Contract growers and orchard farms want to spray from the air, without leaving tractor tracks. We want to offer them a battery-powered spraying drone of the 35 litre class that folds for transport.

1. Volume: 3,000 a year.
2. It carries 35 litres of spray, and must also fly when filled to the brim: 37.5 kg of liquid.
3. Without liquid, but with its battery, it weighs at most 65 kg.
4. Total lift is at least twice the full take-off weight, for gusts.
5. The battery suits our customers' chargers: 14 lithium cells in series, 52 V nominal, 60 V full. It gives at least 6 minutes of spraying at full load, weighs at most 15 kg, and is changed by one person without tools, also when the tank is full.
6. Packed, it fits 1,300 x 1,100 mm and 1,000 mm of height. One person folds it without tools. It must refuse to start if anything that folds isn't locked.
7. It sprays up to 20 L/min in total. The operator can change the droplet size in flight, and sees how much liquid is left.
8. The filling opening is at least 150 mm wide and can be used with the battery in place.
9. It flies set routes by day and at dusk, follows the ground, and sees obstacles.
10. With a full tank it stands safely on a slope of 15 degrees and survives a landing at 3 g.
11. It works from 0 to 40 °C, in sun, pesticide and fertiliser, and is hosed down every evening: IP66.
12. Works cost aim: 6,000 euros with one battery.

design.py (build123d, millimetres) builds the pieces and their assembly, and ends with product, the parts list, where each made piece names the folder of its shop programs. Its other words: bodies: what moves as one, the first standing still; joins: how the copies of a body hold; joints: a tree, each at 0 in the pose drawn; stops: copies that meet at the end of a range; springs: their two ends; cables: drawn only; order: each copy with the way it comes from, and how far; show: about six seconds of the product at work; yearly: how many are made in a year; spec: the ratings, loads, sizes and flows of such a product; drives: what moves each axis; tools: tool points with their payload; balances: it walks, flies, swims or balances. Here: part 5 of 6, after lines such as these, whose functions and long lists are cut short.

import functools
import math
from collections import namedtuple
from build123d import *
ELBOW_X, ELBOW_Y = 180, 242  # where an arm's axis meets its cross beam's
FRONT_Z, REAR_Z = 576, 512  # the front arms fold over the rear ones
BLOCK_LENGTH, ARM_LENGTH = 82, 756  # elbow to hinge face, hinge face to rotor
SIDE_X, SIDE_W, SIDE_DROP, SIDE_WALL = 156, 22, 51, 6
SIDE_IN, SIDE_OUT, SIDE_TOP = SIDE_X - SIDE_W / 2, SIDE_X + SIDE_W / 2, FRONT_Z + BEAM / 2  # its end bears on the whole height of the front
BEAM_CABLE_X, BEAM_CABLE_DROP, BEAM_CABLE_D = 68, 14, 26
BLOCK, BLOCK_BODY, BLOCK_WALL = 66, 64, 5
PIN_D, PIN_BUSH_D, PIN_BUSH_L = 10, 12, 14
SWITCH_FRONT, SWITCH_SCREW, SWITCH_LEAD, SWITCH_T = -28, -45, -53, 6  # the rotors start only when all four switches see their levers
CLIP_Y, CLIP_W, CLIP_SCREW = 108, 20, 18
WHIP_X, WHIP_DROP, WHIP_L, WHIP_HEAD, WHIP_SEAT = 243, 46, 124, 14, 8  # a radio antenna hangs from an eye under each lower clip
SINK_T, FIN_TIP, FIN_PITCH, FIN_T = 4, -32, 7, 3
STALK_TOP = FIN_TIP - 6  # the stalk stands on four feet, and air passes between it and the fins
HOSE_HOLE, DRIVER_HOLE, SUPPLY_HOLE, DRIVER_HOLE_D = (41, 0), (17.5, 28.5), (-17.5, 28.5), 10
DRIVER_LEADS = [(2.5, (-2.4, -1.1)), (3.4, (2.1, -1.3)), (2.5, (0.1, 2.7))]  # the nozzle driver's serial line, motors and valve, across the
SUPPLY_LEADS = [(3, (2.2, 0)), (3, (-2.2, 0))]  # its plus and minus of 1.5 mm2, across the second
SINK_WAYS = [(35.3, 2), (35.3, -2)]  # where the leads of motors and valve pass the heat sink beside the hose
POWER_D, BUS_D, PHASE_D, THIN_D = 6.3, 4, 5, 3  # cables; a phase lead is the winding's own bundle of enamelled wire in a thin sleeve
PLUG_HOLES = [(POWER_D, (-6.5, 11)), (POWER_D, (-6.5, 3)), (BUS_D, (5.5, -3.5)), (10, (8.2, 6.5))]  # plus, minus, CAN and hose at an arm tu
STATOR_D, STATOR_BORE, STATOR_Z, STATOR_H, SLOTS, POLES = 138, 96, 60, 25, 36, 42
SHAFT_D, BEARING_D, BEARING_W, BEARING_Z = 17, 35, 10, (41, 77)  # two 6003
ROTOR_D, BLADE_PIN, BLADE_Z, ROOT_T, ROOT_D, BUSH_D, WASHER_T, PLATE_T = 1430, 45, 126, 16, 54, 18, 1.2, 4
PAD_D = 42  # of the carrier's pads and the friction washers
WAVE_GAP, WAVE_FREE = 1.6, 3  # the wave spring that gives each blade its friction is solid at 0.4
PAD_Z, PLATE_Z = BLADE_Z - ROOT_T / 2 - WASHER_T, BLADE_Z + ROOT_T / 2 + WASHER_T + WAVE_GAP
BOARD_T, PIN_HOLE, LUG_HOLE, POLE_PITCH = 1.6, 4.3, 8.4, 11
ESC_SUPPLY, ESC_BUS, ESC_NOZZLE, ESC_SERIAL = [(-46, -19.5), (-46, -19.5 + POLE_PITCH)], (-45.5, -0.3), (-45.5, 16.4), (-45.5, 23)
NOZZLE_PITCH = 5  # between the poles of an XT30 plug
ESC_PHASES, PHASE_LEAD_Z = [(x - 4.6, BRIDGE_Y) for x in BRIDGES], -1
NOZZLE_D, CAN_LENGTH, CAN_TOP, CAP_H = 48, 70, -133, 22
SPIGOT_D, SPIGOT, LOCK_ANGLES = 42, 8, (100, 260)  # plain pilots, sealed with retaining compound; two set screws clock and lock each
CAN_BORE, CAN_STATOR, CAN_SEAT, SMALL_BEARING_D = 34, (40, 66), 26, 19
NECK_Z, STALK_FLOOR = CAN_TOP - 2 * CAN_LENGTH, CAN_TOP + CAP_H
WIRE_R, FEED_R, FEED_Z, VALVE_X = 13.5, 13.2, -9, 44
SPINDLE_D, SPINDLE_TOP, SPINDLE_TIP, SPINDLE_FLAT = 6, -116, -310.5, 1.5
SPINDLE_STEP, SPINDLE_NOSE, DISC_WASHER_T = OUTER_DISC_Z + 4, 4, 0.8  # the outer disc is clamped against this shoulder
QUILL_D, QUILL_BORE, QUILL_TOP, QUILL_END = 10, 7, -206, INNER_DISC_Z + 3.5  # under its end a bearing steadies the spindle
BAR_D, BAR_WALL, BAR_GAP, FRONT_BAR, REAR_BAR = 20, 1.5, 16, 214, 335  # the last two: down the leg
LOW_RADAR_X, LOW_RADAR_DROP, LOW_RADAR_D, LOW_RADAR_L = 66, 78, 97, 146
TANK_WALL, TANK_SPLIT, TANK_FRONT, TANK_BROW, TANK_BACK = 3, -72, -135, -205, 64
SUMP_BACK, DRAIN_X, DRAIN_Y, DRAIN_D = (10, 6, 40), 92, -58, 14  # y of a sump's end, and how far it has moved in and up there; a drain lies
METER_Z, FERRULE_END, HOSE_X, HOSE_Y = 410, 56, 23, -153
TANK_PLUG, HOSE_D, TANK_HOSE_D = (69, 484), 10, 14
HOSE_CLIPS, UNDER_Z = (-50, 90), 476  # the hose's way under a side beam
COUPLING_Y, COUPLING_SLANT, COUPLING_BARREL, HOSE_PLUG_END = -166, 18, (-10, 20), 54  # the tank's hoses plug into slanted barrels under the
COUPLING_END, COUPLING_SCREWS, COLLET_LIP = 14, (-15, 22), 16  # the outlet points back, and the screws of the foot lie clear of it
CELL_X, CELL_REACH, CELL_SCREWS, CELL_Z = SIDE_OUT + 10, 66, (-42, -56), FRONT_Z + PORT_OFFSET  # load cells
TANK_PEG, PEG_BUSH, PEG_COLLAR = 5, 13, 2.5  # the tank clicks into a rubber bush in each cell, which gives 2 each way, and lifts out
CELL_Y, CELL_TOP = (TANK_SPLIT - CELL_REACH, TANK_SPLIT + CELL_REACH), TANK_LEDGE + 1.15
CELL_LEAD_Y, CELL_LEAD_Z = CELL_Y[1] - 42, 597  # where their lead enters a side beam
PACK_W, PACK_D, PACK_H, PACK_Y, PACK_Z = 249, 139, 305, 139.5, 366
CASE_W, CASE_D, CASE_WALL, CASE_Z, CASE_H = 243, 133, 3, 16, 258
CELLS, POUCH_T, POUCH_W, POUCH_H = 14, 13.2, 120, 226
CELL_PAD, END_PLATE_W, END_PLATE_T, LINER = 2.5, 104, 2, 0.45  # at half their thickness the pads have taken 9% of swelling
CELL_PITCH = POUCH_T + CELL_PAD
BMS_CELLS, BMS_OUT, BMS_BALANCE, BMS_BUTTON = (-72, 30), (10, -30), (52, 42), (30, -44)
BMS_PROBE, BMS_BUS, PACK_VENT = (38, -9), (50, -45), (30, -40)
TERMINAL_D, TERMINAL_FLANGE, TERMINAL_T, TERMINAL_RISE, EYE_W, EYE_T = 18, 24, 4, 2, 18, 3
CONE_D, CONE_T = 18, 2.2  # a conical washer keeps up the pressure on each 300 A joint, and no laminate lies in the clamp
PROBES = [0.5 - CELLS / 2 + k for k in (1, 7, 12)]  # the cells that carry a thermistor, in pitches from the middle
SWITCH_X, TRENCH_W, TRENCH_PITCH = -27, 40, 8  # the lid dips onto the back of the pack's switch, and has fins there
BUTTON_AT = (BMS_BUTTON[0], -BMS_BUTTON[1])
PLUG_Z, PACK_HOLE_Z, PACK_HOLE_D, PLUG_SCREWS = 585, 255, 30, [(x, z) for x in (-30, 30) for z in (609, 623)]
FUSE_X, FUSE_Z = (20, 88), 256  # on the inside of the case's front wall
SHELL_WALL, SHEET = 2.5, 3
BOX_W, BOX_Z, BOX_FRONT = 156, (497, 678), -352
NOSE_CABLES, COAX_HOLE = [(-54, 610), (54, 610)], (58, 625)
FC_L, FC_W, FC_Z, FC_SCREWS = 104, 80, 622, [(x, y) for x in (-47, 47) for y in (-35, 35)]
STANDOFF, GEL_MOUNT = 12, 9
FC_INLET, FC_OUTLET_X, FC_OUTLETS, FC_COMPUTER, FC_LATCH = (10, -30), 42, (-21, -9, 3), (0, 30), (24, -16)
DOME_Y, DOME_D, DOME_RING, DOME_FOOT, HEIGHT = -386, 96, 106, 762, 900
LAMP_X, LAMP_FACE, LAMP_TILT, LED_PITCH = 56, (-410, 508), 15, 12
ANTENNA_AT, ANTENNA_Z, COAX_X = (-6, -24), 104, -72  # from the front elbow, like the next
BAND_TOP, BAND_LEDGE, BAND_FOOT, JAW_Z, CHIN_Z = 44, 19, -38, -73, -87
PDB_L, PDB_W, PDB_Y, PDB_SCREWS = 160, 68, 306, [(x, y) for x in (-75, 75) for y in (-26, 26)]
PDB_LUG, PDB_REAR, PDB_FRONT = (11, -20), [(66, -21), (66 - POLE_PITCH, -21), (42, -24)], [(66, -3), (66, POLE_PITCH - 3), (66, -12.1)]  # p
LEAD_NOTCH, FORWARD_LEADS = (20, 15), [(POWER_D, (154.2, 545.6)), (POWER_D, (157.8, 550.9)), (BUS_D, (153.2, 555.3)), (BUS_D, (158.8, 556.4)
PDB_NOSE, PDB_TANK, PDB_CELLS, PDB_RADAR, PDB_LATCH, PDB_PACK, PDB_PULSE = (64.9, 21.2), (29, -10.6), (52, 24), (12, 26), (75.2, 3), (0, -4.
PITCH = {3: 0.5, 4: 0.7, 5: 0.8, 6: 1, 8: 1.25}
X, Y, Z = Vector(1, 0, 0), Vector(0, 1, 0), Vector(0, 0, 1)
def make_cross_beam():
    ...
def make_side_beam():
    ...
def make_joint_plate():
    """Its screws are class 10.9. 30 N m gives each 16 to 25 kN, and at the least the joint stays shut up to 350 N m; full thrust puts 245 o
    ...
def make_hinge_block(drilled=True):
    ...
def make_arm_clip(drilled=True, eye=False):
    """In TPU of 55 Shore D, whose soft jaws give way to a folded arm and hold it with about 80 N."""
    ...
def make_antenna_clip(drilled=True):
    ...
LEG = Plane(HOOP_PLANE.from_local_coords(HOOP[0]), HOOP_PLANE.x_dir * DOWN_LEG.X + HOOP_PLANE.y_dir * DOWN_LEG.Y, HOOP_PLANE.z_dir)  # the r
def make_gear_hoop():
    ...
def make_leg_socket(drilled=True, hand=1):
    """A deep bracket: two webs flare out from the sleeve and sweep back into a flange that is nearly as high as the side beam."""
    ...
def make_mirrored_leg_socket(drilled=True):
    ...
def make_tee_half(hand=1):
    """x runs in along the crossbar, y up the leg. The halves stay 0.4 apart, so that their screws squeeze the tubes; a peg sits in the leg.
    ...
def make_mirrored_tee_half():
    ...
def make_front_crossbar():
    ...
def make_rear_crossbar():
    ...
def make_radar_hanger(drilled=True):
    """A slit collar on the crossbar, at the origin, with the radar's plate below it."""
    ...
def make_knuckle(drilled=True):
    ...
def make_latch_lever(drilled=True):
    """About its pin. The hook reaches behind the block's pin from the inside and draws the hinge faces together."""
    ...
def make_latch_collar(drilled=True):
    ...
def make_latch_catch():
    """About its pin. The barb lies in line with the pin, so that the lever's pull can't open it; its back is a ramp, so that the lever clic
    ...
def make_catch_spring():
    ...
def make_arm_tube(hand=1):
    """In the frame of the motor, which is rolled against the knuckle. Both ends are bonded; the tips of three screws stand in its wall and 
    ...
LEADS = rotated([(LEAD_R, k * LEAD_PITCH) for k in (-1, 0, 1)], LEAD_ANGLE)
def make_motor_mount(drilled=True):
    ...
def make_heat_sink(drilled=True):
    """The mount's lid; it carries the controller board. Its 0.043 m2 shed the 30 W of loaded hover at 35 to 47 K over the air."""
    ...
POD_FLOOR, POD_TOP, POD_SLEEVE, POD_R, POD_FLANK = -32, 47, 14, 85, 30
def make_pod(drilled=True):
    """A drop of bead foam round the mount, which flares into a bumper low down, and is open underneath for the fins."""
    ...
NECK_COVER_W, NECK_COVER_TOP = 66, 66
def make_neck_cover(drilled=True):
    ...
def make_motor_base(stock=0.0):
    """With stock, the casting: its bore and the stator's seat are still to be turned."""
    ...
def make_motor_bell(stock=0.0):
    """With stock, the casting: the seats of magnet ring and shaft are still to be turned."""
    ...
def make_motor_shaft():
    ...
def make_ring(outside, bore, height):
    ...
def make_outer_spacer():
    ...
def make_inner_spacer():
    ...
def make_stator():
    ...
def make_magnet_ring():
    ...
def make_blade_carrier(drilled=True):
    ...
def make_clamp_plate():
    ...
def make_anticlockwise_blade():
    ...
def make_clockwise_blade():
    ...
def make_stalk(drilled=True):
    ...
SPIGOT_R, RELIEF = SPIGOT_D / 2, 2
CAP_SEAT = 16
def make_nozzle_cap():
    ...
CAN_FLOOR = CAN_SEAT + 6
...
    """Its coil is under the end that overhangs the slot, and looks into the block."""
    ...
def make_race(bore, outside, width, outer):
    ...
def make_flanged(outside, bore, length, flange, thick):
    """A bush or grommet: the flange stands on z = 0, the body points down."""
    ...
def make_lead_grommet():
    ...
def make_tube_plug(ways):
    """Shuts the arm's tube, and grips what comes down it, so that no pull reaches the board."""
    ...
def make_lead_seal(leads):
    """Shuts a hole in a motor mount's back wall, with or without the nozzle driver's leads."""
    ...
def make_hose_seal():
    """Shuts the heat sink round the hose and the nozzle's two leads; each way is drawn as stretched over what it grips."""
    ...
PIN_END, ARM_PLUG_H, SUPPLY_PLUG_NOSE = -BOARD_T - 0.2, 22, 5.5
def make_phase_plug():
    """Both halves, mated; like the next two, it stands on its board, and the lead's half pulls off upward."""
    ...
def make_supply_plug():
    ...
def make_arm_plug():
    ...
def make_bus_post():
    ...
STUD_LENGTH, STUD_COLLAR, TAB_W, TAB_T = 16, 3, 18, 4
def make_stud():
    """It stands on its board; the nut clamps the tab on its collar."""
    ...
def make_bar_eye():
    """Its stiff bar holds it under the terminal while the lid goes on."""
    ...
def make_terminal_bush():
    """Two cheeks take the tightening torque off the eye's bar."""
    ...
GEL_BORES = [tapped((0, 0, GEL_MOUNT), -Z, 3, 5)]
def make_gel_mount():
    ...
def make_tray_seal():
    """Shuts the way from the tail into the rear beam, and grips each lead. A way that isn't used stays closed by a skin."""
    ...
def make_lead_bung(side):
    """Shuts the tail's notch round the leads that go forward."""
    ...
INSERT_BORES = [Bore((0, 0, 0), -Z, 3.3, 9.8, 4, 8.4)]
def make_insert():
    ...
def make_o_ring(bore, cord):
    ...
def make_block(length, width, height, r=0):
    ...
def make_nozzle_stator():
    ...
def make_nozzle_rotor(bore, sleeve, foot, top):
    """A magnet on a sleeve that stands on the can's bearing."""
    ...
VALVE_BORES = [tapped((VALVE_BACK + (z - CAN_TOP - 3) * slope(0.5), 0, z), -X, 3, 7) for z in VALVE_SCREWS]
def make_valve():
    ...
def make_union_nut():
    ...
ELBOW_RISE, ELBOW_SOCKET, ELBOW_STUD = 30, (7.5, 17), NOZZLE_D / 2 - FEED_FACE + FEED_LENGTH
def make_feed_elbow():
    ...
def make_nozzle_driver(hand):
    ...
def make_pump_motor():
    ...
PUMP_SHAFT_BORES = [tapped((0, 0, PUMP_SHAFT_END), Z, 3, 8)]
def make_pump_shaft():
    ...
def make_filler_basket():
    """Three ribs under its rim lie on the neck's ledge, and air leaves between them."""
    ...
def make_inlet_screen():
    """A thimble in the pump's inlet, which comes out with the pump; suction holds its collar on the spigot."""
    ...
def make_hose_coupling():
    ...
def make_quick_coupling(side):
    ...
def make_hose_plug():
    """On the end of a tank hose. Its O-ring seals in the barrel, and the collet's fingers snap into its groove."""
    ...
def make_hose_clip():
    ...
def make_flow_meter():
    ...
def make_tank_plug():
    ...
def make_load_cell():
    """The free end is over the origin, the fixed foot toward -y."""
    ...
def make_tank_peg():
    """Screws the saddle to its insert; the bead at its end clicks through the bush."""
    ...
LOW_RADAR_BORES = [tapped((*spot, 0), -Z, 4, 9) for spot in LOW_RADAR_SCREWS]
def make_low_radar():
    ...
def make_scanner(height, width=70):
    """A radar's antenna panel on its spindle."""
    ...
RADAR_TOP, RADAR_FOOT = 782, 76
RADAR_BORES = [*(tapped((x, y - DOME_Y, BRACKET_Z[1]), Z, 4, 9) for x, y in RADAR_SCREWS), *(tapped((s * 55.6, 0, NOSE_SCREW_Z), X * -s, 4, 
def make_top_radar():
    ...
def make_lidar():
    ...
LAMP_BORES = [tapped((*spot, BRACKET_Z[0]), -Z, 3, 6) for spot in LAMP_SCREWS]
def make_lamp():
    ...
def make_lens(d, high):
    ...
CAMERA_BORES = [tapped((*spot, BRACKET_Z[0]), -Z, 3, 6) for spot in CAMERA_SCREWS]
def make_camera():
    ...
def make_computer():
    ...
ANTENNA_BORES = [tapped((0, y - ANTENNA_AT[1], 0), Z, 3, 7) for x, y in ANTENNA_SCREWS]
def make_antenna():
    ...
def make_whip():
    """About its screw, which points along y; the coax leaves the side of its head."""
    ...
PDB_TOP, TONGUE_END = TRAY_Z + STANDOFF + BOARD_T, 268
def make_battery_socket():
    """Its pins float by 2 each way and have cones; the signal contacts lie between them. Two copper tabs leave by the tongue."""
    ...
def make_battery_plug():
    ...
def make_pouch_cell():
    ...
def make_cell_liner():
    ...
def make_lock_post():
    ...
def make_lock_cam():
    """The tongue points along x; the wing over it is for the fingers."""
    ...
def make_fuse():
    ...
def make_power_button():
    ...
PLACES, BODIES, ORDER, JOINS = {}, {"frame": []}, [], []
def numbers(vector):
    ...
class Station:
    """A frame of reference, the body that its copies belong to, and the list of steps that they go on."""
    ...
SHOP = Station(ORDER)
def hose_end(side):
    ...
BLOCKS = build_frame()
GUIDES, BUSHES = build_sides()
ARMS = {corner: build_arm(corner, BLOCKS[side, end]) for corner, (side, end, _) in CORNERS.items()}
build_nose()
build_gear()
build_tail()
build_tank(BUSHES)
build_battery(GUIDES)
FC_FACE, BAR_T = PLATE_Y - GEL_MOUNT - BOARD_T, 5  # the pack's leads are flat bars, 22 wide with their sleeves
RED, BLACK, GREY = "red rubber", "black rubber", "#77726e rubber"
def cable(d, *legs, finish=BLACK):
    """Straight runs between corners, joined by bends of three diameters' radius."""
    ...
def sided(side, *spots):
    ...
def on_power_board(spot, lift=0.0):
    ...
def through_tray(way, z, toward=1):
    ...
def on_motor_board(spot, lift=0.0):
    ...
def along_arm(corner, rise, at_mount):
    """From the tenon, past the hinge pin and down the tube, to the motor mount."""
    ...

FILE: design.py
def wire_arms(side, front, rear):
    """Plus, minus and the command lead of one side's two motor boards, their phase leads, and the latch switches. Supply leads slide through the tube's seal, so that their plug comes out of the mount."""
    rows = [(RED, 13, 606), (BLACK, 6.3, 599), (BLACK, -5, 574)]
    for k, ((colour, rise, over), (d, in_plug), (_, (beam_x, beam_z))) in enumerate(zip(rows, PLUG_HOLES, FORWARD_LEADS)):
        hole_x, low, plug = through_tray(k, 0)[0], 523 - 7 * k, ARM_PLUG_H * (k < 2)
        landing = [(ESC_SUPPLY[0][0] - 5, *in_plug)] if k < 2 else [(-52, *in_plug), on_motor_board(ESC_BUS, d / 2)]
        from_plug = lambda spots, top: [on_power_board(spots[k], plug), on_power_board(spots[k], top - PDB_TOP)]
        cable(d, sided(side, *from_plug(PDB_REAR, over), *[(hole_x, 264, over)] * (k == 2), through_tray(k, over), through_tray(k, REAR_Z + rise)),
              along_arm(rear, rise, in_plug), ARMS[rear][1].run(*landing), finish=colour)
        top, back, turn = [(598, 272, -243), (606, 272, -252), (570, 258, -224)][k]
        cable(d, sided(side, *from_plug(PDB_FRONT, top), (112, PDB_Y + PDB_FRONT[k][1] - 6, top), (beam_x, back, beam_z + 6), (beam_x, 240, beam_z), (beam_x, 190, beam_z), (beam_x, -150, beam_z - 12.8), (beam_x, turn, beam_z - 12.8),
                       (118, turn, low), (hole_x, -ELBOW_Y, low), (hole_x, -ELBOW_Y, FRONT_Z - rise)),
              along_arm(front, -rise, in_plug), ARMS[front][1].run(*landing), finish=colour)
    for corner in (rear, front):
        for lead, spot in zip(LEADS[::-1], ESC_PHASES):
            barrel = Vector(spot) + (Vector(lead) - Vector(spot)).normalized() * 8
            cable(PHASE_D, ARMS[corner][1].run((*lead, STATOR_Z - 6), (*lead, PHASE_LEAD_Z), (barrel.X, barrel.Y, PHASE_LEAD_Z)))
    from_switch = lambda corner: Station(ORDER, ARMS[corner][0].place).run((SWITCH_LEAD, -BLOCK / 2, 0), (SWITCH_LEAD, -9, 0), (-BLOCK_LENGTH, -8, 0))
    cable(2.5, from_switch(rear), sided(side, through_tray(4, REAR_Z), through_tray(4, 566), (84, 272, 566), (84, 296, 566), on_power_board(PDB_LATCH, 10), on_power_board(PDB_LATCH)))
    y, z, (x, plug_z) = -ELBOW_Y - 8, FRONT_Z - BEAM_CABLE_DROP + 4.2, FC_LATCH
    cable(2.5, from_switch(front), sided(side, (80, y, FRONT_Z), (1.8, y, z), (1.8, -308, z), (x, -308, FC_Z + plug_z), (x, FC_FACE, FC_Z + plug_z)))


def wire_nozzle(side, rear):
    pod, y = ARMS[rear][1], -side * NECK_COVER_W / 2
    wall_y, wall_z = DRIVER_HOLE

    def from_driver(k, x, reach, *onward):
        d, (dy, dz) = DRIVER_LEADS[k]
        over = [(x, y, 38), (x, wall_y + dy, 38 - 4 * (y < 0)), (-65, wall_y + dy, wall_z + dz)]
        cable(d, pod.run(*over, (reach, wall_y + dy, wall_z + dz), *onward))

    motors, valve = SINK_WAYS
    from_driver(0, -80, -46, (*ESC_SERIAL, 14), on_motor_board(ESC_SERIAL))
    from_driver(1, -84.5, -50, (-20, 16, 19), (12, 12, 19), (*motors, 4), (*motors, STALK_TOP - 2), (18, 0, -60), (-WIRE_R, 0, -84), (-WIRE_R, 0, CAN_TOP))
    from_driver(2, -77, -50, (-38, 16, 22), (-20, 12, 22), (10, -9, 20), (*valve, 4), (*valve, -66))
    for (d, (dy, dz)), x, pole, colour in zip(SUPPLY_LEADS, (-78, -82), (-1, 1), (RED, BLACK)):
        hole_y, hole_z, turn, pin = SUPPLY_HOLE[0] + dy, SUPPLY_HOLE[1] + dz, -42 + 2 * pole, (ESC_NOZZLE[0] + pole * NOZZLE_PITCH / 2, ESC_NOZZLE[1])
        cable(d, pod.run((x, y, 42.5), (x, hole_y, 38 + 3 * (y > 0)), (-65, hole_y, hole_z), (turn, hole_y, hole_z), (turn, 2, 21), (*pin, 17), on_motor_board(pin)), finish=colour)
    cable(THIN_D, pod.run((-WIRE_R, 0, CAN_TOP), (-WIRE_R, 0, CAN_TOP - CAN_LENGTH)))
    cable(8, pod.run((VALVE_X, 0, CAN_TOP - 20), (VALVE_X, 0, -196), (NOZZLE_D / 2 + ELBOW_SOCKET[0], 0, -222), (NOZZLE_D / 2 + ELBOW_SOCKET[0], 0, NECK_Z + FEED_Z + ELBOW_SOCKET[1])))


def plumb_tank(side, rear):
    pump, x, in_plug = SHOP.moved(pump_plane(side).location), HOSE_X, PLUG_HOLES[-1][1]
    cable(TANK_HOSE_D, pump.run((OUTLET_END + 14, 0, OUTLET_Z), (OUTLET_END + 38, 0, OUTLET_Z)), sided(side, (x, HOSE_Y, 330), (x, HOSE_Y, METER_Z - FERRULE_END)), finish=GREY)
    cable(TANK_HOSE_D, sided(side, (x, HOSE_Y, METER_Z + FERRULE_END), (x, HOSE_Y, 522)), hose_end(side).run((0, 0, HOSE_PLUG_END)), finish=GREY)
    # the two hoses cross under the rear beam, so that they lie flat: each pump feeds the far nozzle
    cable(HOSE_D, sided(side, (SIDE_X, COUPLING_Y + COUPLING_END, UNDER_Z), (SIDE_X, 130, UNDER_Z), (SIDE_X, ELBOW_Y - 28 * side, 472), (-58, ELBOW_Y, 472), (-85.5, ELBOW_Y, REAR_Z - 12.5)),
          along_arm(rear, -12.5, in_plug), ARMS[rear][1].run((-48, *in_plug), (-8, 0, 17), (VALVE_X, 0, 17), (VALVE_X, 0, -54)), finish=GREY)
    plug_x, plug_z, y = *TANK_PLUG, TANK_FRONT - 4
    cable(BUS_D, pump.run((33, -9 * side, 50), (36, -36 * side, 40)), sided(side, (84, -146, 286), (66, y, 320), (66, y, plug_z - 10)))
    cable(BUS_D, sided(side, (plug_x + 10, y, plug_z), (144, y, plug_z), (144, 105, plug_z), (128, 165, 470), (128, 217, 461), through_tray(3, 461, -1), through_tray(3, 582, -1), (57.5, 247, 582), (57.5, 274, 582), (40, 280, 582), on_power_board(PDB_TANK, 20), on_power_board(PDB_TANK)))


def wire_sensors(side):
    hole_x, hole_z = NOSE_CABLES[1]
    nose_x, nose_z = FORWARD_LEADS[-1][1]
    cable(THIN_D, sided(side, (CELL_X, CELL_Y[0] + 63, CELL_LEAD_Z), (CELL_X, CELL_Y[1] - 63, CELL_LEAD_Z)))
    cable(THIN_D, sided(side, *((x, y, CELL_LEAD_Z) for x, y in ((SIDE_OUT, CELL_LEAD_Y), (SIDE_X, CELL_LEAD_Y), (SIDE_X, 262))), (120, 314, 584), on_power_board(PDB_CELLS, 20), on_power_board(PDB_CELLS)))
    # 12 V and CAN for the flight board, one rail and one bus on each side; the left cable has the four pulse lines too
    inlet_x, inlet_z = FC_INLET[0], FC_Z + FC_INLET[1]
    cable(BUS_D, sided(side, on_power_board(PDB_NOSE, 2), (118, 325, PDB_TOP + 2), (nose_x + 8, 284, nose_z + 8), (nose_x + 3, 256, nose_z + 3), (nose_x, 240, nose_z), (nose_x, 190, nose_z), (nose_x, -150, nose_z - 12.8), (nose_x, -233.5, nose_z - 12.8), (128, -233.5, 527), (66, -233.5, 527),
                       (66, -233.5, FRONT_Z - BEAM_CABLE_DROP), (4, -233.5, FRONT_Z - BEAM_CABLE_DROP), (4, -302, FRONT_Z - BEAM_CABLE_DROP), (inlet_x, -302, inlet_z), (inlet_x, FC_FACE, inlet_z)))
    from_board = lambda k, dx, dz: [*((FC_OUTLET_X, y, FC_Z + FC_OUTLETS[k]) for y in (FC_FACE, -298)), (hole_x + dx, -314, hole_z + dz)]
    cable(THIN_D, sided(side, *from_board(0, 3, -3), (hole_x + 3, -374, hole_z - 3), (LAMP_X + 1.7, -374, 517), (LAMP_X + 1.7, -384, 514)))
    if side > 0:
        cable(THIN_D, sided(side, *from_board(1, -2, -3), (hole_x - 2, -374, hole_z - 3), (LAMP_X - 1.7, -374, 524), (30, -374, 524)))
        cable(BUS_D, sided(side, *from_board(2, 1, 3), (hole_x + 1, -378, hole_z + 3), (40, -378, hole_z + 3)))
    else:
        cable(THIN_D, sided(side, *from_board(1, 0, 3), (hole_x, DOME_Y, hole_z + 3), (hole_x, DOME_Y, 712), (RADAR_FOOT / 2, DOME_Y, 712)))
        # the lidar's and the camera's data go straight to the computer, on single-pair Ethernet and coax
        x, z = hole_x - 4, hole_z + 1
        cable(THIN_D, sided(side, (40, -368, z), (x, -368, z), (x, -330, z), (x, -330, 656), (20, -330, 656), (20, -330, 644)))
        x, z = hole_x - 1.7, hole_z - 3
        cable(THIN_D, sided(side, (30, -374, 524), (LAMP_X - 1.7, -374, 524), (x, -374, z), (x, -330, z), (x, -330, 544), (20, -330, 544), (20, -330, 556)))
    # each rod antenna's lead runs in under its clip, forward along the side beam, and up through the shoulder
    coax_x, whip_y, low = ELBOW_X + COAX_X, -CLIP_Y - (CLIP_W + WHIP_HEAD) / 2, FRONT_Z + JAW_Z + 9
    rod = [(coax_x, -300, 623), (coax_x, -300, low), (coax_x, -262, low), (141, -205, low), (141, -141, 502), (141, -141, 487), (168, -126, 487), (200, whip_y, 487), (220, whip_y, REAR_Z - WHIP_DROP), (WHIP_X - WHIP_HEAD / 2, whip_y, REAR_Z - WHIP_DROP)]
    for lift, tail in ((2, [(ELBOW_X + ANTENNA_AT[0], -ELBOW_Y + ANTENNA_AT[1], 636), (ELBOW_X + ANTENNA_AT[0], -ELBOW_Y + ANTENNA_AT[1], FRONT_Z + ANTENNA_Z)]), (-2, rod)):
        z = COAX_HOLE[1] + lift
        cable(THIN_D, sided(side, (42, BOX_FRONT + 34, z + 13), (42, -308, z + 13), (COAX_HOLE[0], -292, z), (COAX_HOLE[0], -ELBOW_Y, z), (coax_x, -ELBOW_Y, z), *tail))


def wire_supply():
    pack, back = SHOP.moved(Pos(0, PACK_Y, PACK_Z)), CASE_D / 2
    end_cell, tabs, hole = (CELLS - 1) / 2 * CELL_PITCH, CASE_Z + POUCH_H + 8, PACK_HOLE_Z
    under_board = lambda spot, dx=0, z=BMS_Z: (spot[0] + dx, -spot[1], z)
    for k in range(CELLS - 1):  # the tabs are welded to copper links 30 x 2
        x, y = k * CELL_PITCH - end_cell, 30 * (-1) ** k
        cable(2, pack.run((x + 0.5, y, tabs - 3), (x + CELL_PITCH - 0.5, y, tabs - 3)), finish="copper")
    cable(BAR_T, pack.run((end_cell, -30, tabs), (FUSE_X[1] - 5, CASE_WALL + 14 - back, FUSE_Z)), finish=RED)
    cable(BAR_T, pack.run((FUSE_X[0] + 5, CASE_WALL + 14 - back, FUSE_Z), (0, 0, hole - 2), (0, back, hole - 2)), finish=RED)
    eye = BMS_Z - TERMINAL_T - EYE_T / 2 - 1.1
    cable(BAR_T, pack.run((-end_cell, -30, tabs), (-end_cell, -30, eye), under_board(BMS_CELLS, -9, eye)))
    cable(BAR_T, pack.run((BMS_OUT[0], -BMS_OUT[1] + 9, eye), (BMS_OUT[0] - 3, 46, eye - 3), (0, 54, hole + 3.2), (0, back, hole + 3.2)))
    # the thin leads are long enough to be plugged in while the lid is held 50 over the case
    cable(BUS_D, pack.run((4.5 * CELL_PITCH, -30, tabs), (4.5 * CELL_PITCH, -30, 266), (96, 6, 266), (62, 14, 266), under_board(BMS_BALANCE, z=266), under_board(BMS_BALANCE)))
    for k, pitches in enumerate(PROBES):  # thermistors
        dx, y = 2.5 * (k - 1), -10 - 2.5 * k
        cable(2, pack.run(under_board(BMS_PROBE, dx), under_board(BMS_PROBE, dx, 262), (BMS_PROBE[0] + dx, y - 16, 262), (-28, y - 16, 262), (-28, 0, 262 - 3 * k), (pitches * CELL_PITCH, 6 + 3 * k, 250), (pitches * CELL_PITCH, 6 + 3 * k, CASE_Z + POUCH_H)))
    cable(THIN_D, pack.run(under_board(BMS_BUS), under_board(BMS_BUS, z=hole + 9), (92, 40, hole + 9), (92, 56, hole + 7), (8, 54, hole + 7), (8, back, hole + 7)))
    cable(2, pack.run((*BUTTON_AT, PACK_H - 11), (*BUTTON_AT, BMS_Z + BOARD_T)))
    cable(THIN_D, SHOP.run((0, TONGUE_END, PDB_TOP + 10), on_power_board(PDB_PACK, 10), on_power_board(PDB_PACK)))  # the pack's CAN
    nose_plug = -PDB_NOSE[0], PDB_NOSE[1]
    cable(2.5, SHOP.run(on_power_board(PDB_PULSE), on_power_board(PDB_PULSE, 14), on_power_board((nose_plug[0] + 8, PDB_PULSE[1]), 14), on_power_board(nose_plug, 12)))  # the pulse lines join the left nose cable
    cable(BUS_D, SHOP.run(*((0, y, FC_Z + FC_COMPUTER[1]) for y in (FC_FACE, -302)), (0, BOX_FRONT + 34, 638)))
    cable(THIN_D, SHOP.run((29, -146, METER_Z), (60, -146, METER_Z), (62, -143, TANK_PLUG[1] - 8)))
    # the lower radar's lead climbs the back of the right rear leg
    behind = lambda down: LEG.origin + LEG.x_dir * down + Y * 27
    bar = LEG.origin + LEG.x_dir * REAR_BAR
    cable(BUS_D, SHOP.run((LOW_RADAR_X - 12, bar.Y + 18, bar.Z - LOW_RADAR_DROP + 42), (LOW_RADAR_X - 12, bar.Y + 27, bar.Z), behind(REAR_BAR), behind(44), through_tray(3, 467), through_tray(3, 568), (90, 275, 583), (84, 326, 583), on_power_board(PDB_RADAR, 22), on_power_board(PDB_RADAR)))


for side, name, far in ((1, "right", "left"), (-1, "left", "right")):
    wire_arms(side, f"front {name}", f"rear {name}")
    wire_nozzle(side, f"rear {name}")
    plumb_tank(side, f"rear {far}")
    wire_sensors(side)
wire_supply()

def placed(name, piece):
    return [place * piece for place in PLACES[name]]


if __name__ == "__main__":
    assembly = Compound(children=[
        *placed("Cross beam", make_cross_beam()),  # Cross beam
        *placed("Hinge block", make_hinge_block()),  # Hinge block
        *placed("Button screw M6x10", make_button_screw(6, 10)),  # Button screw M6x10
        *placed("Beam grommet", make_flanged(26.4, 23, 3, 28.5, 1.5)),  # Beam grommet
        *placed("Side beam", make_side_beam()),  # Side beam
        *placed("Joint plate", make_joint_plate()),  # Joint plate
        *placed("Screw M8x35", make_screw(8, 35)),  # Screw M8x35
        *placed("Tail tray", make_tail_tray()),  # Tail tray
        *placed("Standoff", make_ring(4.2, 3, STANDOFF)),  # Standoff
        *placed("Tray seal", make_tray_seal()),  # Tray seal
        *placed("Button screw M6x14", make_button_screw(6, 14)),  # Button screw M6x14
        *placed("Arm clip", make_arm_clip()),  # Arm clip
        *placed("Button screw M5x10", make_button_screw(5, 10)),  # Button screw M5x10
        *placed("Load cell", make_load_cell()),  # Load cell
        *placed("Peg bush", make_flanged(PEG_BUSH, TANK_PEG + 0.3, 6.5, 16, 1.5)),  # Peg bush
        *placed("Button screw M5x30", make_button_screw(5, 30)),  # Button screw M5x30
        *placed("Antenna clip", make_antenna_clip()),  # Antenna clip
        *placed("Right quick coupling", make_quick_coupling(1)),  # Right quick coupling
        *placed("Left quick coupling", make_quick_coupling(-1)),  # Left quick coupling
        *placed("Hose plug", make_hose_plug()),  # Hose plug
        *placed("Button screw M4x8", make_button_screw(4, 8)),  # Button screw M4x8
        *placed("Hose clip", make_hose_clip()),  # Hose clip
        *placed("Battery guide", make_battery_guide()),  # Battery guide
        *placed("Button screw M5x8", make_button_screw(5, 8)),  # Button screw M5x8
        *placed("Arm tube", make_arm_tube(1)),  # Arm tube
        *placed("Latch collar", make_latch_collar()),  # Latch collar
        *placed("Knuckle", make_knuckle()),  # Knuckle
        *placed("Stop screw", make_rest_pad()),  # Stop screw
        *placed("Hinge bush", make_flanged(PIN_BUSH_D, PIN_D + 0.02, PIN_BUSH_L, 18, 1)),  # Hinge bush
        *placed("Catch spring", make_catch_spring()),  # Catch spring

        *placed("Latch catch", make_latch_catch()),  # Latch catch
        *placed("Catch pin", make_pin(3, 20)),  # Catch pin
        *placed("Latch lever", make_latch_lever()),  # Latch lever
        *placed("Lever pin", make_pin(6, 36)),  # Lever pin
        *placed("Front tube plug", make_tube_plug(3)),  # Front tube plug
        *placed("Motor mount", make_motor_mount()),  # Motor mount
        *placed("Motor base", make_motor_base()),  # Motor base
        *placed("Motor bearing outer", make_race(SHAFT_D, BEARING_D, BEARING_W, True)),  # Motor bearing outer
        *placed("Motor bearing inner", make_race(SHAFT_D, BEARING_D, BEARING_W, False)),  # Motor bearing inner
        *placed("Outer spacer", make_outer_spacer()),  # Outer spacer
        *placed("Inner spacer", make_inner_spacer()),  # Inner spacer
        *placed("Stator", make_stator()),  # Stator
        *placed("Lead grommet", make_lead_grommet()),  # Lead grommet
        *placed("Motor bell", make_motor_bell()),  # Motor bell
        *placed("Magnet ring", make_magnet_ring()),  # Magnet ring
        *placed("Motor shaft", make_motor_shaft()),  # Motor shaft
        *placed("Thrust washer", make_ring(22, 6.6, 3)),  # Thrust washer
        *placed("Screw M6x16", make_screw(6, 16)),  # Screw M6x16
        *placed("Screw M6x14", make_screw(6, 14)),  # Screw M6x14
        *placed("Heat sink", make_heat_sink()),  # Heat sink
        *placed("Thermal pad", make_block(66, 70, 1.25)),  # Thermal pad
        *placed("Motor board", make_motor_board()),  # Motor board
        *placed("Phase plug", make_phase_plug()),  # Phase plug
        *placed("Bus post", make_bus_post()),  # Bus post
        *placed("Supply plug", make_supply_plug()),  # Supply plug
        *placed("Capacitor board", make_capacitor_board()),  # Capacitor board
        *placed("Button screw M3x6", make_button_screw(3, 6)),  # Button screw M3x6
        *placed("Blind grommet", make_flanged(20.8, 0, SINK_T, 24, 1.5)),  # Blind grommet
        *placed("Screw M4x12", make_screw(4, 12)),  # Screw M4x12
        *placed("Blind plug", make_lead_seal([])),  # Blind plug
        *placed("Pod", make_pod()),  # Pod
        *placed("Pod sleeve", make_flanged(5, 3.2, POD_SLEEVE, 7, 1)),  # Pod sleeve
        *placed("Button screw M3x20", make_button_screw(3, 20)),  # Button screw M3x20
        *placed("Neck cover", make_neck_cover()),  # Neck cover
        *placed("Screw M5x14", make_screw(5, 14)),  # Screw M5x14
        *placed("Hinge pin", make_hinge_pin()),  # Hinge pin
        *placed("Latch switch", make_latch_switch()),  # Latch switch
        *placed("Button screw M3x10", make_button_screw(3, 10)),  # Button screw M3x10
        *placed("Hook pin", make_pin(8, 65)),  # Hook pin
        *placed("Pin clip", make_e_clip(8, 16, 1)),  # Pin clip
        *placed("Mirrored arm tube", make_arm_tube(-1)),  # Mirrored arm tube
        *placed("Rear tube plug", make_tube_plug(4)),  # Rear tube plug
        *placed("Hose grommet", make_hose_seal()),  # Hose grommet
        *placed("Supply seal", make_lead_seal(SUPPLY_LEADS)),  # Supply seal
        *placed("Lead seal", make_lead_seal(DRIVER_LEADS)),  # Lead seal
        *placed("Right nozzle driver", make_nozzle_driver(-1)),  # Right nozzle driver
        *placed("Tapping screw 2.2x13", make_tapping_screw(2.2, 13)),  # Tapping screw 2.2x13
        *placed("Motor can", make_motor_can()),  # Motor can
        *placed("Quill bearing outer", make_race(QUILL_D, SMALL_BEARING_D, 5, True)),  # Quill bearing outer
        *placed("Quill bearing inner", make_race(QUILL_D, SMALL_BEARING_D, 5, False)),  # Quill bearing inner
        *placed("Set screw", make_set_screw(3, 4)),  # Set screw
        *placed("Nozzle stator", make_nozzle_stator()),  # Nozzle stator
        *placed("Nozzle neck", make_nozzle_neck()),  # Nozzle neck
        *placed("Quill", make_quill()),  # Quill
        *placed("Lower nozzle rotor", make_nozzle_rotor(QUILL_D, 12.6, CAN_SEAT + 5, CAN_STATOR[1])),  # Lower nozzle rotor
        *placed("Inner disc", make_inner_disc()),  # Inner disc
        *placed("Feed elbow", make_feed_elbow()),  # Feed elbow
        *placed("Spindle bearing outer", make_race(SPINDLE_D, SMALL_BEARING_D, 6, True)),  # Spindle bearing outer
        *placed("Spindle bearing inner", make_race(SPINDLE_D, SMALL_BEARING_D, 6, False)),  # Spindle bearing inner
        *placed("Spindle", make_spindle()),  # Spindle
        *placed("Upper nozzle rotor", make_nozzle_rotor(SPINDLE_D, 9.5, CAN_FLOOR, CAN_LENGTH + CAP_SEAT - 6)),  # Upper nozzle rotor
        *placed("Nozzle cap", make_nozzle_cap()),  # Nozzle cap
        *placed("Steady bearing outer", make_race(SPINDLE_D, QUILL_D, 3, True)),  # Steady bearing outer
        *placed("Steady bearing inner", make_race(SPINDLE_D, QUILL_D, 3, False)),  # Steady bearing inner
        *placed("Outer disc", make_outer_disc()),  # Outer disc
        *placed("Disc washer", make_ring(9, 4.3, DISC_WASHER_T)),  # Disc washer
        *placed("Lock nut M4", make_lock_nut(4)),  # Lock nut M4
        *placed("Lead sleeve", make_ring(4.2, 3.4, CAP_H - SPIGOT - RELIEF)),  # Lead sleeve
        *placed("Stalk", make_stalk()),  # Stalk
        *placed("Valve", make_valve()),  # Valve
        *placed("Union nut", make_union_nut()),  # Union nut
        *placed("Button screw M3x8", make_button_screw(3, 8)),  # Button screw M3x8
        *placed("Screw M4x10", make_screw(4, 10)),  # Screw M4x10
        *placed("Left nozzle driver", make_nozzle_driver(1)),  # Left nozzle driver
        *placed("Back plate", make_back_plate()),  # Back plate
        *placed("Supply grommet", make_flanged(20.4, 13, 9.5, 24, 1.5)),  # Supply grommet
        *placed("Small grommet", make_flanged(10.4, 7.5, 3, 13, 1.5)),  # Small grommet
        *placed("Gel mount", make_gel_mount()),  # Gel mount
        *placed("Flight board", make_flight_board()),  # Flight board
        *placed("Avionics box", make_avionics_box()),  # Avionics box
        *placed("Computer", make_computer()),  # Computer
        *placed("Nose bracket", make_nose_bracket()),  # Nose bracket
        *placed("Lamp", make_lamp()),  # Lamp
        *placed("Lamp lens", make_lens(8.96, 3)),  # Lamp lens
        *placed("Camera", make_camera()),  # Camera
        *placed("Camera lens", make_lens(15.96, 7)),  # Camera lens
        *placed("Upper radar", make_top_radar()),  # Upper radar
        *placed("Upper scanner", make_scanner(84)),  # Upper scanner
        *placed("Button screw M4x10", make_button_screw(4, 10)),  # Button screw M4x10
        *placed("Radome", make_radome()),  # Radome
        *placed("Nose grommet", make_flanged(14.4, 12, 5, 17, 1.5)),  # Nose grommet
        *placed("Lidar", make_lidar()),  # Lidar
        *placed("Screw M4x14", make_screw(4, 14)),  # Screw M4x14
        *placed("Right upper shoulder", make_right_upper_shoulder()),  # Right upper shoulder
        *placed("Satellite antenna", make_antenna()),  # Satellite antenna
        *placed("Right lower shoulder", make_right_lower_shoulder()),  # Right lower shoulder
        *placed("Radio antenna", make_whip()),  # Radio antenna
        *placed("Left upper shoulder", make_left_upper_shoulder()),  # Left upper shoulder
        *placed("Left lower shoulder", make_left_lower_shoulder()),  # Left lower shoulder
        *placed("Nose", make_nose()),  # Nose
        *placed("Button screw M4x12", make_button_screw(4, 12)),  # Button screw M4x12
        *placed("Window", make_window()),  # Window
        *placed("Gear hoop", make_gear_hoop()),  # Gear hoop
        *placed("Leg socket", make_leg_socket()),  # Leg socket
        *placed("Button screw M4x6", make_button_screw(4, 6)),  # Button screw M4x6
        *placed("Mirrored leg socket", make_mirrored_leg_socket()),  # Mirrored leg socket
        *placed("Tee half", make_tee_half()),  # Tee half
        *placed("Mirrored tee half", make_mirrored_tee_half()),  # Mirrored tee half
        *placed("Front crossbar", make_front_crossbar()),  # Front crossbar
        *placed("Screw M4x35", make_screw(4, 35)),  # Screw M4x35
        *placed("Screw M4x20", make_screw(4, 20)),  # Screw M4x20
        *placed("Rear crossbar", make_rear_crossbar()),  # Rear crossbar
        *placed("Radar hanger", make_radar_hanger()),  # Radar hanger
        *placed("Screw M4x16", make_screw(4, 16)),  # Screw M4x16
        *placed("Lower radar", make_low_radar()),  # Lower radar
        *placed("Lower scanner", make_scanner(104)),  # Lower scanner
        *placed("Battery socket", make_battery_socket()),  # Battery socket
        *placed("Power board", make_power_board()),  # Power board
        *placed("Arm plug", make_arm_plug()),  # Arm plug
        *placed("Stud", make_stud()),  # Stud
        *placed("Stud nut", make_nut(8, 13, 6.8)),  # Stud nut
        *placed("Right lead bung", make_lead_bung(1)),  # Right lead bung
        *placed("Left lead bung", make_lead_bung(-1)),  # Left lead bung
        *placed("Tail cover", make_tail_cover()),  # Tail cover
        *placed("Tank", make_tank()),  # Tank
        *placed("Insert M4", make_insert()),  # Insert M4
        *placed("Tank grommet", make_flanged(25.4, 19.2, 5, 34, 2.5)),  # Tank grommet
        *placed("Pump motor", make_pump_motor()),  # Pump motor
        *placed("Pump shaft", make_pump_shaft()),  # Pump shaft
        *placed("Pump O-ring", make_o_ring(49, 2)),  # Pump O-ring
        *placed("Impeller", make_impeller()),  # Impeller
        *placed("Pump head", make_pump_head()),  # Pump head
        *placed("Hose coupling", make_hose_coupling()),  # Hose coupling
        *placed("Inlet screen", make_inlet_screen()),  # Inlet screen
        *placed("Drain plug", make_flanged(DRAIN_D + 0.5, 0, 6, 20, 2.5)),  # Drain plug
        *placed("Filler basket", make_filler_basket()),  # Filler basket
        *placed("Flow meter", make_flow_meter()),  # Flow meter
        *placed("Tank plug", make_tank_plug()),  # Tank plug
        *placed("Tank saddle", make_tank_saddle()),  # Tank saddle
        *placed("Tank peg", make_tank_peg()),  # Tank peg
        *placed("Tank cap", make_tank_cap()),  # Tank cap
        *placed("Cap seal", make_ring(204, CAP_SPIGOT - 1, SEAL_T)),  # Cap seal
        *placed("Cap vent", make_flanged(10.4, 6, 8, 16, 2)),  # Cap vent
        *placed("Blade carrier", make_blade_carrier()),  # Blade carrier
        *placed("Blade bush", make_ring(BUSH_D, 8.2, PLATE_Z - PAD_Z)),  # Blade bush
        *placed("Friction washer", make_ring(PAD_D, BUSH_D + 0.2, WASHER_T)),  # Friction washer
        *placed("Clockwise blade", make_clockwise_blade()),  # Clockwise blade
        *placed("Wave washer", make_ring(30, BUSH_D + 0.5, WAVE_GAP)),  # Wave washer
        *placed("Clamp plate", make_clamp_plate()),  # Clamp plate
        *placed("Button screw M5x45", make_button_screw(5, 45)),  # Button screw M5x45
        *placed("Button screw M8x35", make_button_screw(8, 35)),  # Button screw M8x35
        *placed("Anticlockwise blade", make_anticlockwise_blade()),  # Anticlockwise blade
        *placed("Battery case", make_battery_case()),  # Battery case
        *placed("Pack grommet", make_flanged(PACK_HOLE_D + 0.4, 27, 3, 34, 1.5)),  # Pack grommet
        *placed("Battery base", make_battery_base()),  # Battery base
        *placed("Screw M5x16", make_screw(5, 16)),  # Screw M5x16
        *placed("Cell", make_pouch_cell()),  # Cell
        *placed("Cell pad", make_block(CELL_PAD, POUCH_W, POUCH_H)),  # Cell pad
        *placed("Cell liner", make_cell_liner()),  # Cell liner
        *placed("End plate", make_end_plate()),  # End plate
        *placed("Fuse", make_fuse()),  # Fuse
        *placed("Battery plug", make_battery_plug()),  # Battery plug
        *placed("Battery lid", make_battery_lid()),  # Battery lid
        *placed("Battery handle", make_battery_handle()),  # Battery handle
        *placed("Handle nut", make_nut(10, 16, 5)),  # Handle nut
        *placed("Power button", make_power_button()),  # Power button
        *placed("Pack vent", make_flanged(12, 4, 11, 17, 4)),  # Pack vent
        *placed("Button nut", make_nut(12, 18, 6)),  # Button nut
        *placed("Switch pad", make_block(TRENCH_W, 88, 1.25)),  # Switch pad
        *placed("Bar eye", make_bar_eye()),  # Bar eye
        *placed("Terminal bush", make_terminal_bush()),  # Terminal bush
        *placed("Conical washer", make_ring(CONE_D, LUG_HOLE, CONE_T)),  # Conical washer
        *placed("Screw M8x20", make_screw(8, 20)),  # Screw M8x20
        *placed("Battery latch post", make_lock_post()),  # Battery latch post
        *placed("Battery latch cam", make_lock_cam()),  # Battery latch cam
        *placed("Battery board", make_battery_board()),  # Battery board
    ])


def made(folder, material, finish, **words):
    return {"folder": folder, "material": material, "finish": finish, **words}


def bought(name, material=None, finish=None, grams=None, **words):
    return {"bought": name, **({"material": material, "finish": finish, "grams": grams} if material else {}), **words}


def thread(male, d, pitch, start, end):
    return {"male": male, "d": d, "pitch": pitch, "from": numbers(start), "to": numbers(end)}


def threads(bores):
    return [thread(False, b.tap, PITCH[b.tap], b.at, Vector(b.at) + b.along * b.tap_depth) for b in bores if b.tap]


# Screws are stainless A2-70, blackened, but for the frame's eight M8, which are class 10.9 in black zinc flake; all that have no lock nut go in with medium threadlocker. Metal and carbon are bonded with epoxy.
PIECES = {
    "Cross beam": made("cross_beam", "aluminium 6061-T6", "black paint"),
    "Hinge block": made("hinge_block", "aluminium A380", "black paint"),
    "Side beam": made("side_beam", "aluminium 6061-T6", "black paint"),
    "Joint plate": made("joint_plate", "stainless steel 304", "stainless steel"),
    "Tail tray": made("tail_tray", "aluminium 5052-H32", "#1e1e20 anodised aluminium"),
    "Arm clip": made("arm_clip", "TPU", "black plastic"),
    "Antenna clip": made("antenna_clip", "TPU", "black plastic"),
    "Battery guide": made("battery_guide", "PA6", "black plastic"),
    "Latch collar": made("latch_collar", "PA6-GF30", "black plastic"),
    "Knuckle": made("knuckle", "aluminium A380", "black paint"),
    "Catch spring": made("catch_spring", "stainless steel 304", "stainless steel"),
    "Latch catch": made("latch_catch", "acetal (POM)", "#e8791e plastic"),
    "Latch lever": made("latch_lever", "aluminium A380", "black paint"),
    "Motor mount": made("motor_mount", "aluminium A380", "black paint"),
    "Motor base": made("motor_base", "aluminium A380", "black paint"),
    "Outer spacer": made("outer_spacer", "aluminium 6061-T6", "aluminium"),
    "Inner spacer": made("inner_spacer", "aluminium 6061-T6", "aluminium"),
    "Motor bell": made("motor_bell", "aluminium A380", "#3c3f42 paint"),
    "Motor shaft": made("motor_shaft", "stainless steel 303", "stainless steel"),
    "Heat sink": made("heat_sink", "aluminium A380", "black paint"),
    "Motor board": made("motor_board", "FR4", "green"),
    "Phase plug": bought("right-angle bullet connector 6, board pin and lead socket, 120 A", "brass", "black plastic", 6),
    "Bus post": bought("solder-in bus post 7 x 8, tinned copper, 100 A", "copper", "copper", 3.2),
    "Supply plug": bought("keyed two-pole right-angle connector, board and lead halves, 90 A, 200 A for seconds", "PA6", "#e0b010 plastic", 16),
    "Capacitor board": made("capacitor_board", "FR4", "green"),
    "Pod": made("pod", "foam", "#1c1c1c foam"),
    "Neck cover": made("neck_cover", "PA6-GF30", "black plastic"),
    "Motor can": made("motor_can", "aluminium 6061-T6", "#2a7de0 anodised aluminium"),
    "Nozzle neck": made("nozzle_neck", "aluminium 6061-T6", "#1e1e20 anodised aluminium"),
    "Quill": made("quill", "stainless steel 304", "stainless steel"),
    "Inner disc": made("inner_disc", "PPS-GF40", "black plastic"),
    "Spindle": made("spindle", "stainless steel 303", "stainless steel"),
    "Nozzle cap": made("nozzle_cap", "aluminium 6061-T6", "#1e1e20 anodised aluminium"),
    "Outer disc": made("outer_disc", "PPS-GF40", "black plastic"),
    "Stalk": made("stalk", "PA6-GF30", "black plastic"),
    "Back plate": made("back_plate", "aluminium 5052-H32", "#1e1e20 anodised aluminium"),
    "Flight board": made("flight_board", "FR4", "green"),
    "Avionics box": made("avionics_box", "aluminium A380", "black paint"),
    "Nose bracket": made("nose_bracket", "aluminium 5052-H32", "#1e1e20 anodised aluminium"),
    "Radome": made("radome", "ASA", "#7b7f84 plastic"),
    "Right upper shoulder": made("right_upper_shoulder", "ASA", "#63686f plastic"),
    "Right lower shoulder": made("right_lower_shoulder", "ASA", "#63686f plastic"),
    "Left upper shoulder": made("left_upper_shoulder", "ASA", "#63686f plastic"),
    "Left lower shoulder": made("left_lower_shoulder", "ASA", "#63686f plastic"),
    "Nose": made("nose", "ASA", "#2f6cb8 plastic"),
    "Window": made("window", "acrylic", "#505152 plastic"),
    "Gear hoop": made("gear_hoop", "aluminium 6063-T6", "black paint"),
    "Leg socket": made("leg_socket", "aluminium A380", "black paint"),
    "Mirrored leg socket": made("mirrored_leg_socket", "aluminium A380", "black paint"),
    "Tee half": made("tee_half", "PA6-GF30", "black plastic"),
    "Mirrored tee half": made("mirrored_tee_half", "PA6-GF30", "black plastic"),
    "Front crossbar": made("front_crossbar", "aluminium 6061-T6", "black paint"),
    "Rear crossbar": made("rear_crossbar", "aluminium 6061-T6", "black paint"),
    "Radar hanger": made("radar_hanger", "PA6-GF30", "black plastic"),
    "Power board": made("power_board", "FR4", "green"),
    "Arm plug": bought("keyed two-pole upright connector, board and lead halves, 90 A, 200 A for seconds", "PA6", "#e0b010 plastic", 15),
    "Stud": bought("solder-in terminal stud M8 x 16 with collar 16 x 3, tinned brass, 300 A", "brass", "brass", 12, threads=[thread(True, 8, 1.25, (0, 0, STUD_COLLAR), (0, 0, STUD_COLLAR + STUD_LENGTH))]),
    "Conical washer": bought(f"DIN 6796 conical spring washer 8.4 x 18 x 2, zinc flake, 2.6 high when free, 9 kN at {CONE_T}", "steel", "steel", 3.1),
    "Stud nut": bought("ISO4032 M8"),
    "Right lead bung": bought("split cable bung 20 x 19 x 6, closed-cell EPDM", "foam EPDM", "black rubber", 0.4),
    "Left lead bung": bought("split cable bung 20 x 19 x 6, closed-cell EPDM", "foam EPDM", "black rubber", 0.4),
    "Tail cover": made("tail_cover", "ASA", "#2f6cb8 plastic"),
    "Tank": made("tank", "HDPE", "#e2dedb plastic"),
    "Impeller": made("impeller", "PP-GF30", "black plastic"),
    "Pump head": made("pump_head", "PP-GF30", "black plastic"),
    "Tank saddle": made("tank_saddle", "aluminium 5052-H32", "#1e1e20 anodised aluminium"),
    "Tank cap": made("tank_cap", "PP", "#58595b plastic"),
    "Blade carrier": made("blade_carrier", "aluminium A380", "#3c3f42 paint"),
    "Clockwise blade": made("clockwise_blade", "PA6-GF30", "#2b2c2e plastic"),
    "Clamp plate": made("clamp_plate", "aluminium 5052-H32", "#3c3f42 anodised aluminium"),
    "Anticlockwise blade": made("anticlockwise_blade", "PA6-GF30", "#2b2c2e plastic"),
    "Battery case": made("battery_case", "aluminium 6063-T6", "#55575a paint"),
    "Battery base": made("battery_base", "PC-ABS V0", "#6c6e71 plastic"),
    "End plate": made("end_plate", "aluminium 5052-H32", "aluminium"),
    "Battery lid": made("battery_lid", "aluminium A380", "#6c6e71 paint"),
    "Battery handle": made("battery_handle", "aluminium 6063-T6", "#1e1e20 anodised aluminium"),
    "Battery board": made("battery_board", "FR4", "green"),
    "Beam grommet": bought("rubber grommet 23 x 26, 3 long", "rubber", "black rubber", 1),
    "Standoff": bought("STANDOFF M3x12"),
    "Tray seal": bought("multiple sealing insert 26, seven ways", "rubber", "black rubber", 4),
    "Load cell": bought("beam load cell 50 kg", "aluminium", "aluminium", 40),
    "Peg bush": bought("flanged rubber bush 5 x 13 x 8, 40 Shore A", "rubber EPDM", "black rubber", 1.3),
    "Right quick coupling": bought("elbow quick coupling with collet and foot, to hose 10, right hand", "acetal", "black plastic", 14),
    "Left quick coupling": bought("elbow quick coupling with collet and foot, to hose 10, left hand", "acetal", "black plastic", 14),
    "Hose plug": bought("quick coupling plug 11 with O-ring, crimped on hose 14", "acetal", "black plastic", 6),
    "Hose clip": bought("hose clip 10, with foot", "PA6", "black plastic", 2),
    "Arm tube": bought("carbon fibre tube 48 x 44, cut and drilled to order", "carbon fibre", "#1b1c1e plastic", 305),
    "Stop screw": bought("adjustable rest pad M6 x 14, hardened head 11, stainless, with locking patch", "stainless steel", "stainless steel", 4, threads=[thread(True, 6, 1, (0, 0, 0), (0, 0, -14))]),
    "Hinge bush": bought("flanged plain bearing 10 x 12 x 15", "bronze", "bronze", 5),
    "Catch pin": bought("knurled pin 3 x 20, stainless", "stainless steel", "stainless steel", 1.1),
    "Lever pin": bought("ISO 8734 hardened dowel pin 6 m6 x 36, martensitic stainless", "stainless steel", "stainless steel", 8),
    "Front tube plug": bought("split cable seal 44, three ways", "rubber EPDM", "black rubber", 18),
    "Motor bearing outer": bought("BEARING 6003"),
    "Motor bearing inner": bought("BEARING 6003"),
    "Stator": bought("frameless outrunner motor 138 x 25, 36 slots, 42 poles, 60 rpm/V, 52 V 4 kW", "copper", "copper", 1600),
    "Lead grommet": bought("oval silicone grommet for three leads of 5", "silicone", "black rubber", 1),
    "Magnet ring": bought("frameless outrunner motor 138 x 25, 36 slots, 42 poles, 60 rpm/V, 52 V 4 kW", "steel", "steel", 290),
    "Thrust washer": bought("heavy washer 6.6 x 22 x 3, stainless", "stainless steel", "stainless steel", 8),
    "Thermal pad": bought("self-adhesive insulating thermal pad 66 x 70 x 1.25, 5 W/mK", "silicone", "grey rubber", 12),
    "Blind grommet": bought("blind rubber grommet 20", "rubber", "black rubber", 2),
    "Blind plug": bought("rubber plug 10", "rubber", "black rubber", 0.4),
    "Pod sleeve": bought("flanged spacer 3.2 x 5 x 14", "aluminium", "black paint", 0.5),
    "Hinge pin": bought("hardened and ground clevis pin 10 f7 x 74 with groove, martensitic stainless", "stainless steel", "stainless steel", 47),
    "Latch switch": bought("sealed inductive proximity switch 12 V, 2.5 mm on aluminium", "PBT", "black plastic", 3),
    "Hook pin": bought("ISO 8734 hardened dowel pin 8 m6 x 65, martensitic stainless", "stainless steel", "stainless steel", 25),
    "Pin clip": bought("DIN6799 8"),
    "Mirrored arm tube": bought("carbon fibre tube 48 x 44, cut and drilled to order", "carbon fibre", "#1b1c1e plastic", 305),
    "Rear tube plug": bought("split cable seal 44, four ways", "rubber EPDM", "black rubber", 17),
    "Hose grommet": bought("multiple sealing insert 20, three ways for 10, 3.4 and 2.5, IP67", "rubber FKM", "black rubber", 2.6),
    "Supply seal": bought("multiple sealing insert 10, two ways", "rubber", "black rubber", 0.3),
    "Lead seal": bought("multiple sealing insert 10, three ways", "rubber", "black rubber", 0.3),
    "Right nozzle driver": bought("potted two-channel brushless driver 60 V 2 x 10 A, input limited to 12 A, with valve output and serial line, right hand", "aluminium", "black paint", 110),
    "Tapping screw 2.2x13": bought("TAPPING 2.2x13"),
    "Quill bearing outer": bought("BEARING 6800"),
    "Quill bearing inner": bought("BEARING 6800"),
    "Set screw": bought("ISO4026 M3x4") | {"finish": "blackened steel"},
    "Nozzle stator": bought("frameless brushless motor 34 x 26, 52 V 250 W", "copper", "copper", 105),
    "Lower nozzle rotor": bought("frameless brushless motor 34 x 26, 52 V 250 W", "steel", "steel", 42),
    "Feed elbow": bought("push-in elbow for hose 8, taper thread M8 x 1 with PTFE sealant, stainless", "stainless steel", "blackened steel", 14, threads=[thread(True, FEED_THREAD, FEED_PITCH, (0, 0, 0), (-ELBOW_STUD, 0, 0))]),
    "Spindle bearing outer": bought("BEARING 626"),
    "Spindle bearing inner": bought("BEARING 626"),
    "Upper nozzle rotor": bought("frameless brushless motor 34 x 26, 52 V 250 W", "steel", "steel", 56),
    "Steady bearing outer": bought("ball bearing MR106, 6 x 10 x 3, stainless, sealed", "stainless steel", "stainless steel", 0.45),
    "Steady bearing inner": bought("ball bearing MR106, 6 x 10 x 3, stainless, sealed", "stainless steel", "stainless steel", 0.3),
    "Disc washer": bought("ISO7089 M4"),
    "Lock nut M4": bought("ISO10511 M4"),
    "Lead sleeve": bought("silicone sleeve 3.4 x 0.4", "silicone", "black rubber", 0.1),
    "Valve": bought("solenoid shut-off valve 12 V 4 W", "PPS", "black plastic", 90, threads=[*threads(VALVE_BORES), thread(True, 12, 1, (VALVE_X, 0, CAN_TOP - 4), (VALVE_X, 0, CAN_TOP - 20))]),
    "Union nut": bought("hose union nut M12 x 1 for hose 8", "acetal", "black plastic", 5, threads=[thread(False, 12, 1, (0, 0, 0), (0, 0, -14))]),
    "Left nozzle driver": bought("potted two-channel brushless driver 60 V 2 x 10 A, input limited to 12 A, with valve output and serial line, left hand", "aluminium", "black paint", 110),
    "Supply grommet": bought("rubber grommet 13 x 20, 9.5 long", "rubber", "black rubber", 2.5),
    "Small grommet": bought("rubber grommet 7.5 x 10, 3 long", "rubber", "black rubber", 0.3),
    "Gel mount": bought("silicone gel mount 8 x 9, M3 stud and M3 nut, 0.2 N/mm", "silicone", "grey rubber", 1.5, threads=[*threads(GEL_BORES), thread(True, 3, 0.5, (0, 0, 0), (0, 0, -SHEET))]),
    "Computer": bought("perception computer with 2.4 GHz radio and satellite receiver, 12 V 20 W", "aluminium", "black paint", 320),
    "Lamp": bought("LED lamp 12 V 10 W", "aluminium", "black paint", 70, threads=threads(LAMP_BORES)),
    "Lamp lens": bought("LED lens 9 mm", "acrylic", "white plastic", 0.2),
    "Camera": bought("fisheye camera 12 V 3 W", "aluminium", "black paint", 110, threads=threads(CAMERA_BORES)),
    "Camera lens": bought("fisheye dome glass 16 mm", "glass", "#70757a glass", 3),
    "Upper radar": bought("rotating millimetre-wave radar 12 V 15 W, with its motor", "aluminium", "black paint", 420, threads=threads(RADAR_BORES)),
    "Upper scanner": bought("rotating millimetre-wave radar 12 V 15 W, with its motor", "aluminium", "aluminium", 150),
    "Nose grommet": bought("rubber grommet 12 x 14, 5 long", "rubber", "black rubber", 0.5),
    "Lidar": bought("scanning lidar 70 x 180 degrees, 12 V 35 W", "aluminium", "black paint", 820),
    "Satellite antenna": bought("RTK helix antenna", "ASA", "#6c7178 plastic", 70, threads=threads(ANTENNA_BORES)),
    "Radio antenna": bought("2.4 GHz rod antenna 130 with swivel head and coax tail", "ASA", "black plastic", 14),
    "Lower radar": bought("rotating millimetre-wave radar 12 V 12 W, with its motor", "ASA", "black plastic", 480, threads=threads(LOW_RADAR_BORES)),
    "Lower scanner": bought("rotating millimetre-wave radar 12 V 12 W, with its motor", "aluminium", "aluminium", 170),
    "Battery socket": bought("floating battery connector 300 A, 750 A for 3 s, four signal contacts, aircraft half with copper tabs 18 x 4", "PA6", "black plastic", 210),
    "Insert M4": bought("closed-end heat-set insert M4 x 10.5, knurled to 6.4 for a hole of 6, stainless", "stainless steel", "stainless steel", 1.5, threads=threads(INSERT_BORES)),
    "Tank grommet": bought("FKM tank grommet 20 x 25", "rubber FKM", "black rubber", 4),
    "Pump motor": bought("sealed brushless pump motor with driver, 52 V 200 W, 11500 rpm", "aluminium", "black paint", 655),
    "Pump shaft": bought("sealed brushless pump motor with driver, 52 V 200 W, 11500 rpm", "stainless steel", "stainless steel", 15, threads=threads(PUMP_SHAFT_BORES)),
    "Pump O-ring": bought("ORING 49x2", "rubber FKM", "black rubber", 0.9),
    "Hose coupling": bought("push-in hose coupling 14, with steel grab clip and O-ring", "acetal", "#3a3a3a plastic", 8),
    "Inlet screen": bought("push-in suction strainer 15 x 60, stainless gauze of 80 mesh in FKM", "rubber FKM", "black rubber", 6),
    "Drain plug": bought("expanding drain plug 14, holds 1 bar", "rubber FKM", "black rubber", 5),
    "Filler basket": bought("sprayer's filler basket 180 x 110 with rim 190, stainless gauze of 30 mesh", "PP", "white plastic", 85),
    "Flow meter": bought("two-channel electromagnetic flow meter 12 V 2 W", "PPS", "#2c2c2c plastic", 220),
    "Tank plug": bought("sealed six-pole socket 60 V 10 A", "PA6", "black plastic", 12),
    "Tank peg": bought("snap-in peg 5 with hexagon and M4 stud, stainless", "stainless steel", "stainless steel", 3.5, threads=[thread(True, 4, 0.7, (0, 0, 0), (0, 0, 10))]),
    "Cap seal": bought("closed-cell EPDM foam seal 190 x 204 x 4", "foam EPDM", "black rubber", 4),
    "Cap vent": bought("push-in duckbill vent valve 10, opens inward at 1 kPa", "rubber FKM", "black rubber", 1.5),
    "Blade bush": bought("spacer sleeve 8.2 x 18 x 20, hard-anodised 7075", "aluminium", "aluminium", 11),
    "Friction washer": bought("nylon thrust washer 18 x 42 x 1.2", "PA6", "black plastic", 1.5),
    "Wave washer": bought(f"wave spring washer 18.5 x 30 x 0.4, stainless, {WAVE_FREE} high when free, 150 N at {WAVE_GAP}", "stainless steel", "stainless steel", 1.4),
    "Pack grommet": bought("rubber grommet 27 x 30, 3 long", "rubber", "black rubber", 1.2),
    "Cell": bought("lithium-ion pouch cell 3.75 V 29 Ah", "aluminium", "aluminium", 640),
    "Cell pad": bought("self-adhesive microcellular compression pad 120 x 226 x 2.5, flame-retardant", "foam", "#3a3a3a foam", 12),
    "Cell liner": bought("insulating sleeve 0.4, polyester", "PET", "blue plastic", 80),
    "Fuse": bought("fuse 70 V 400 A in an insulating holder", "PA6", "black plastic", 45),
    "Battery plug": bought("floating battery connector 300 A, 750 A for 3 s, four signal contacts, pack half", "PA6", "black plastic", 190),
    "Handle nut": bought("ISO4035 M10"),
    "Power button": bought("sealed push button M12, IP66", "stainless steel", "stainless steel", 6, threads=[thread(True, 12, 1, (0, 0, 0), (0, 0, -11))]),
    "Pack vent": bought("pressure relief vent M12 x 1 with membrane, IP66 and IP67, opens at 10 kPa", "stainless steel", "stainless steel", 8, threads=[thread(True, 12, 1, (0, 0, 0), (0, 0, -11))]),
    "Button nut": bought("ISO4035 M12x1"),
    "Switch pad": bought("self-adhesive insulating thermal pad 40 x 88 x 1.25, 5 W/mK", "silicone", "grey rubber", 10),
    "Bar eye": bought("flat copper lug 18 x 3 with a captive steel nut M8, pressed on its bar", "copper", "copper", 10, threads=[thread(False, 8, 1.25, (0, 0, EYE_T), (0, 0, EYE_T + 6.5))]),
    "Terminal bush": bought("solder-in terminal bush 8.4 x 18 with flange 24 x 4 and a slot for an 18 lug, tinned copper, 400 A", "copper", "copper", 20),
    "Battery latch post": bought("quarter-turn latch with detents and a sprung cam, two-hole foot, holds 1 kN", "aluminium", "black paint", 28),
    "Battery latch cam": bought("quarter-turn latch with detents and a sprung cam, two-hole foot, holds 1 kN", "stainless steel", "black paint", 22),

    **{name: bought("ISO4762 " + name.split()[-1]) | {"finish": "blackened steel"} for name in PLACES if name.startswith("Screw")},
    **{name: bought("ISO7380 " + name.split()[-1]) | {"finish": "blackened steel"} for name in PLACES if name.startswith("Button screw")},
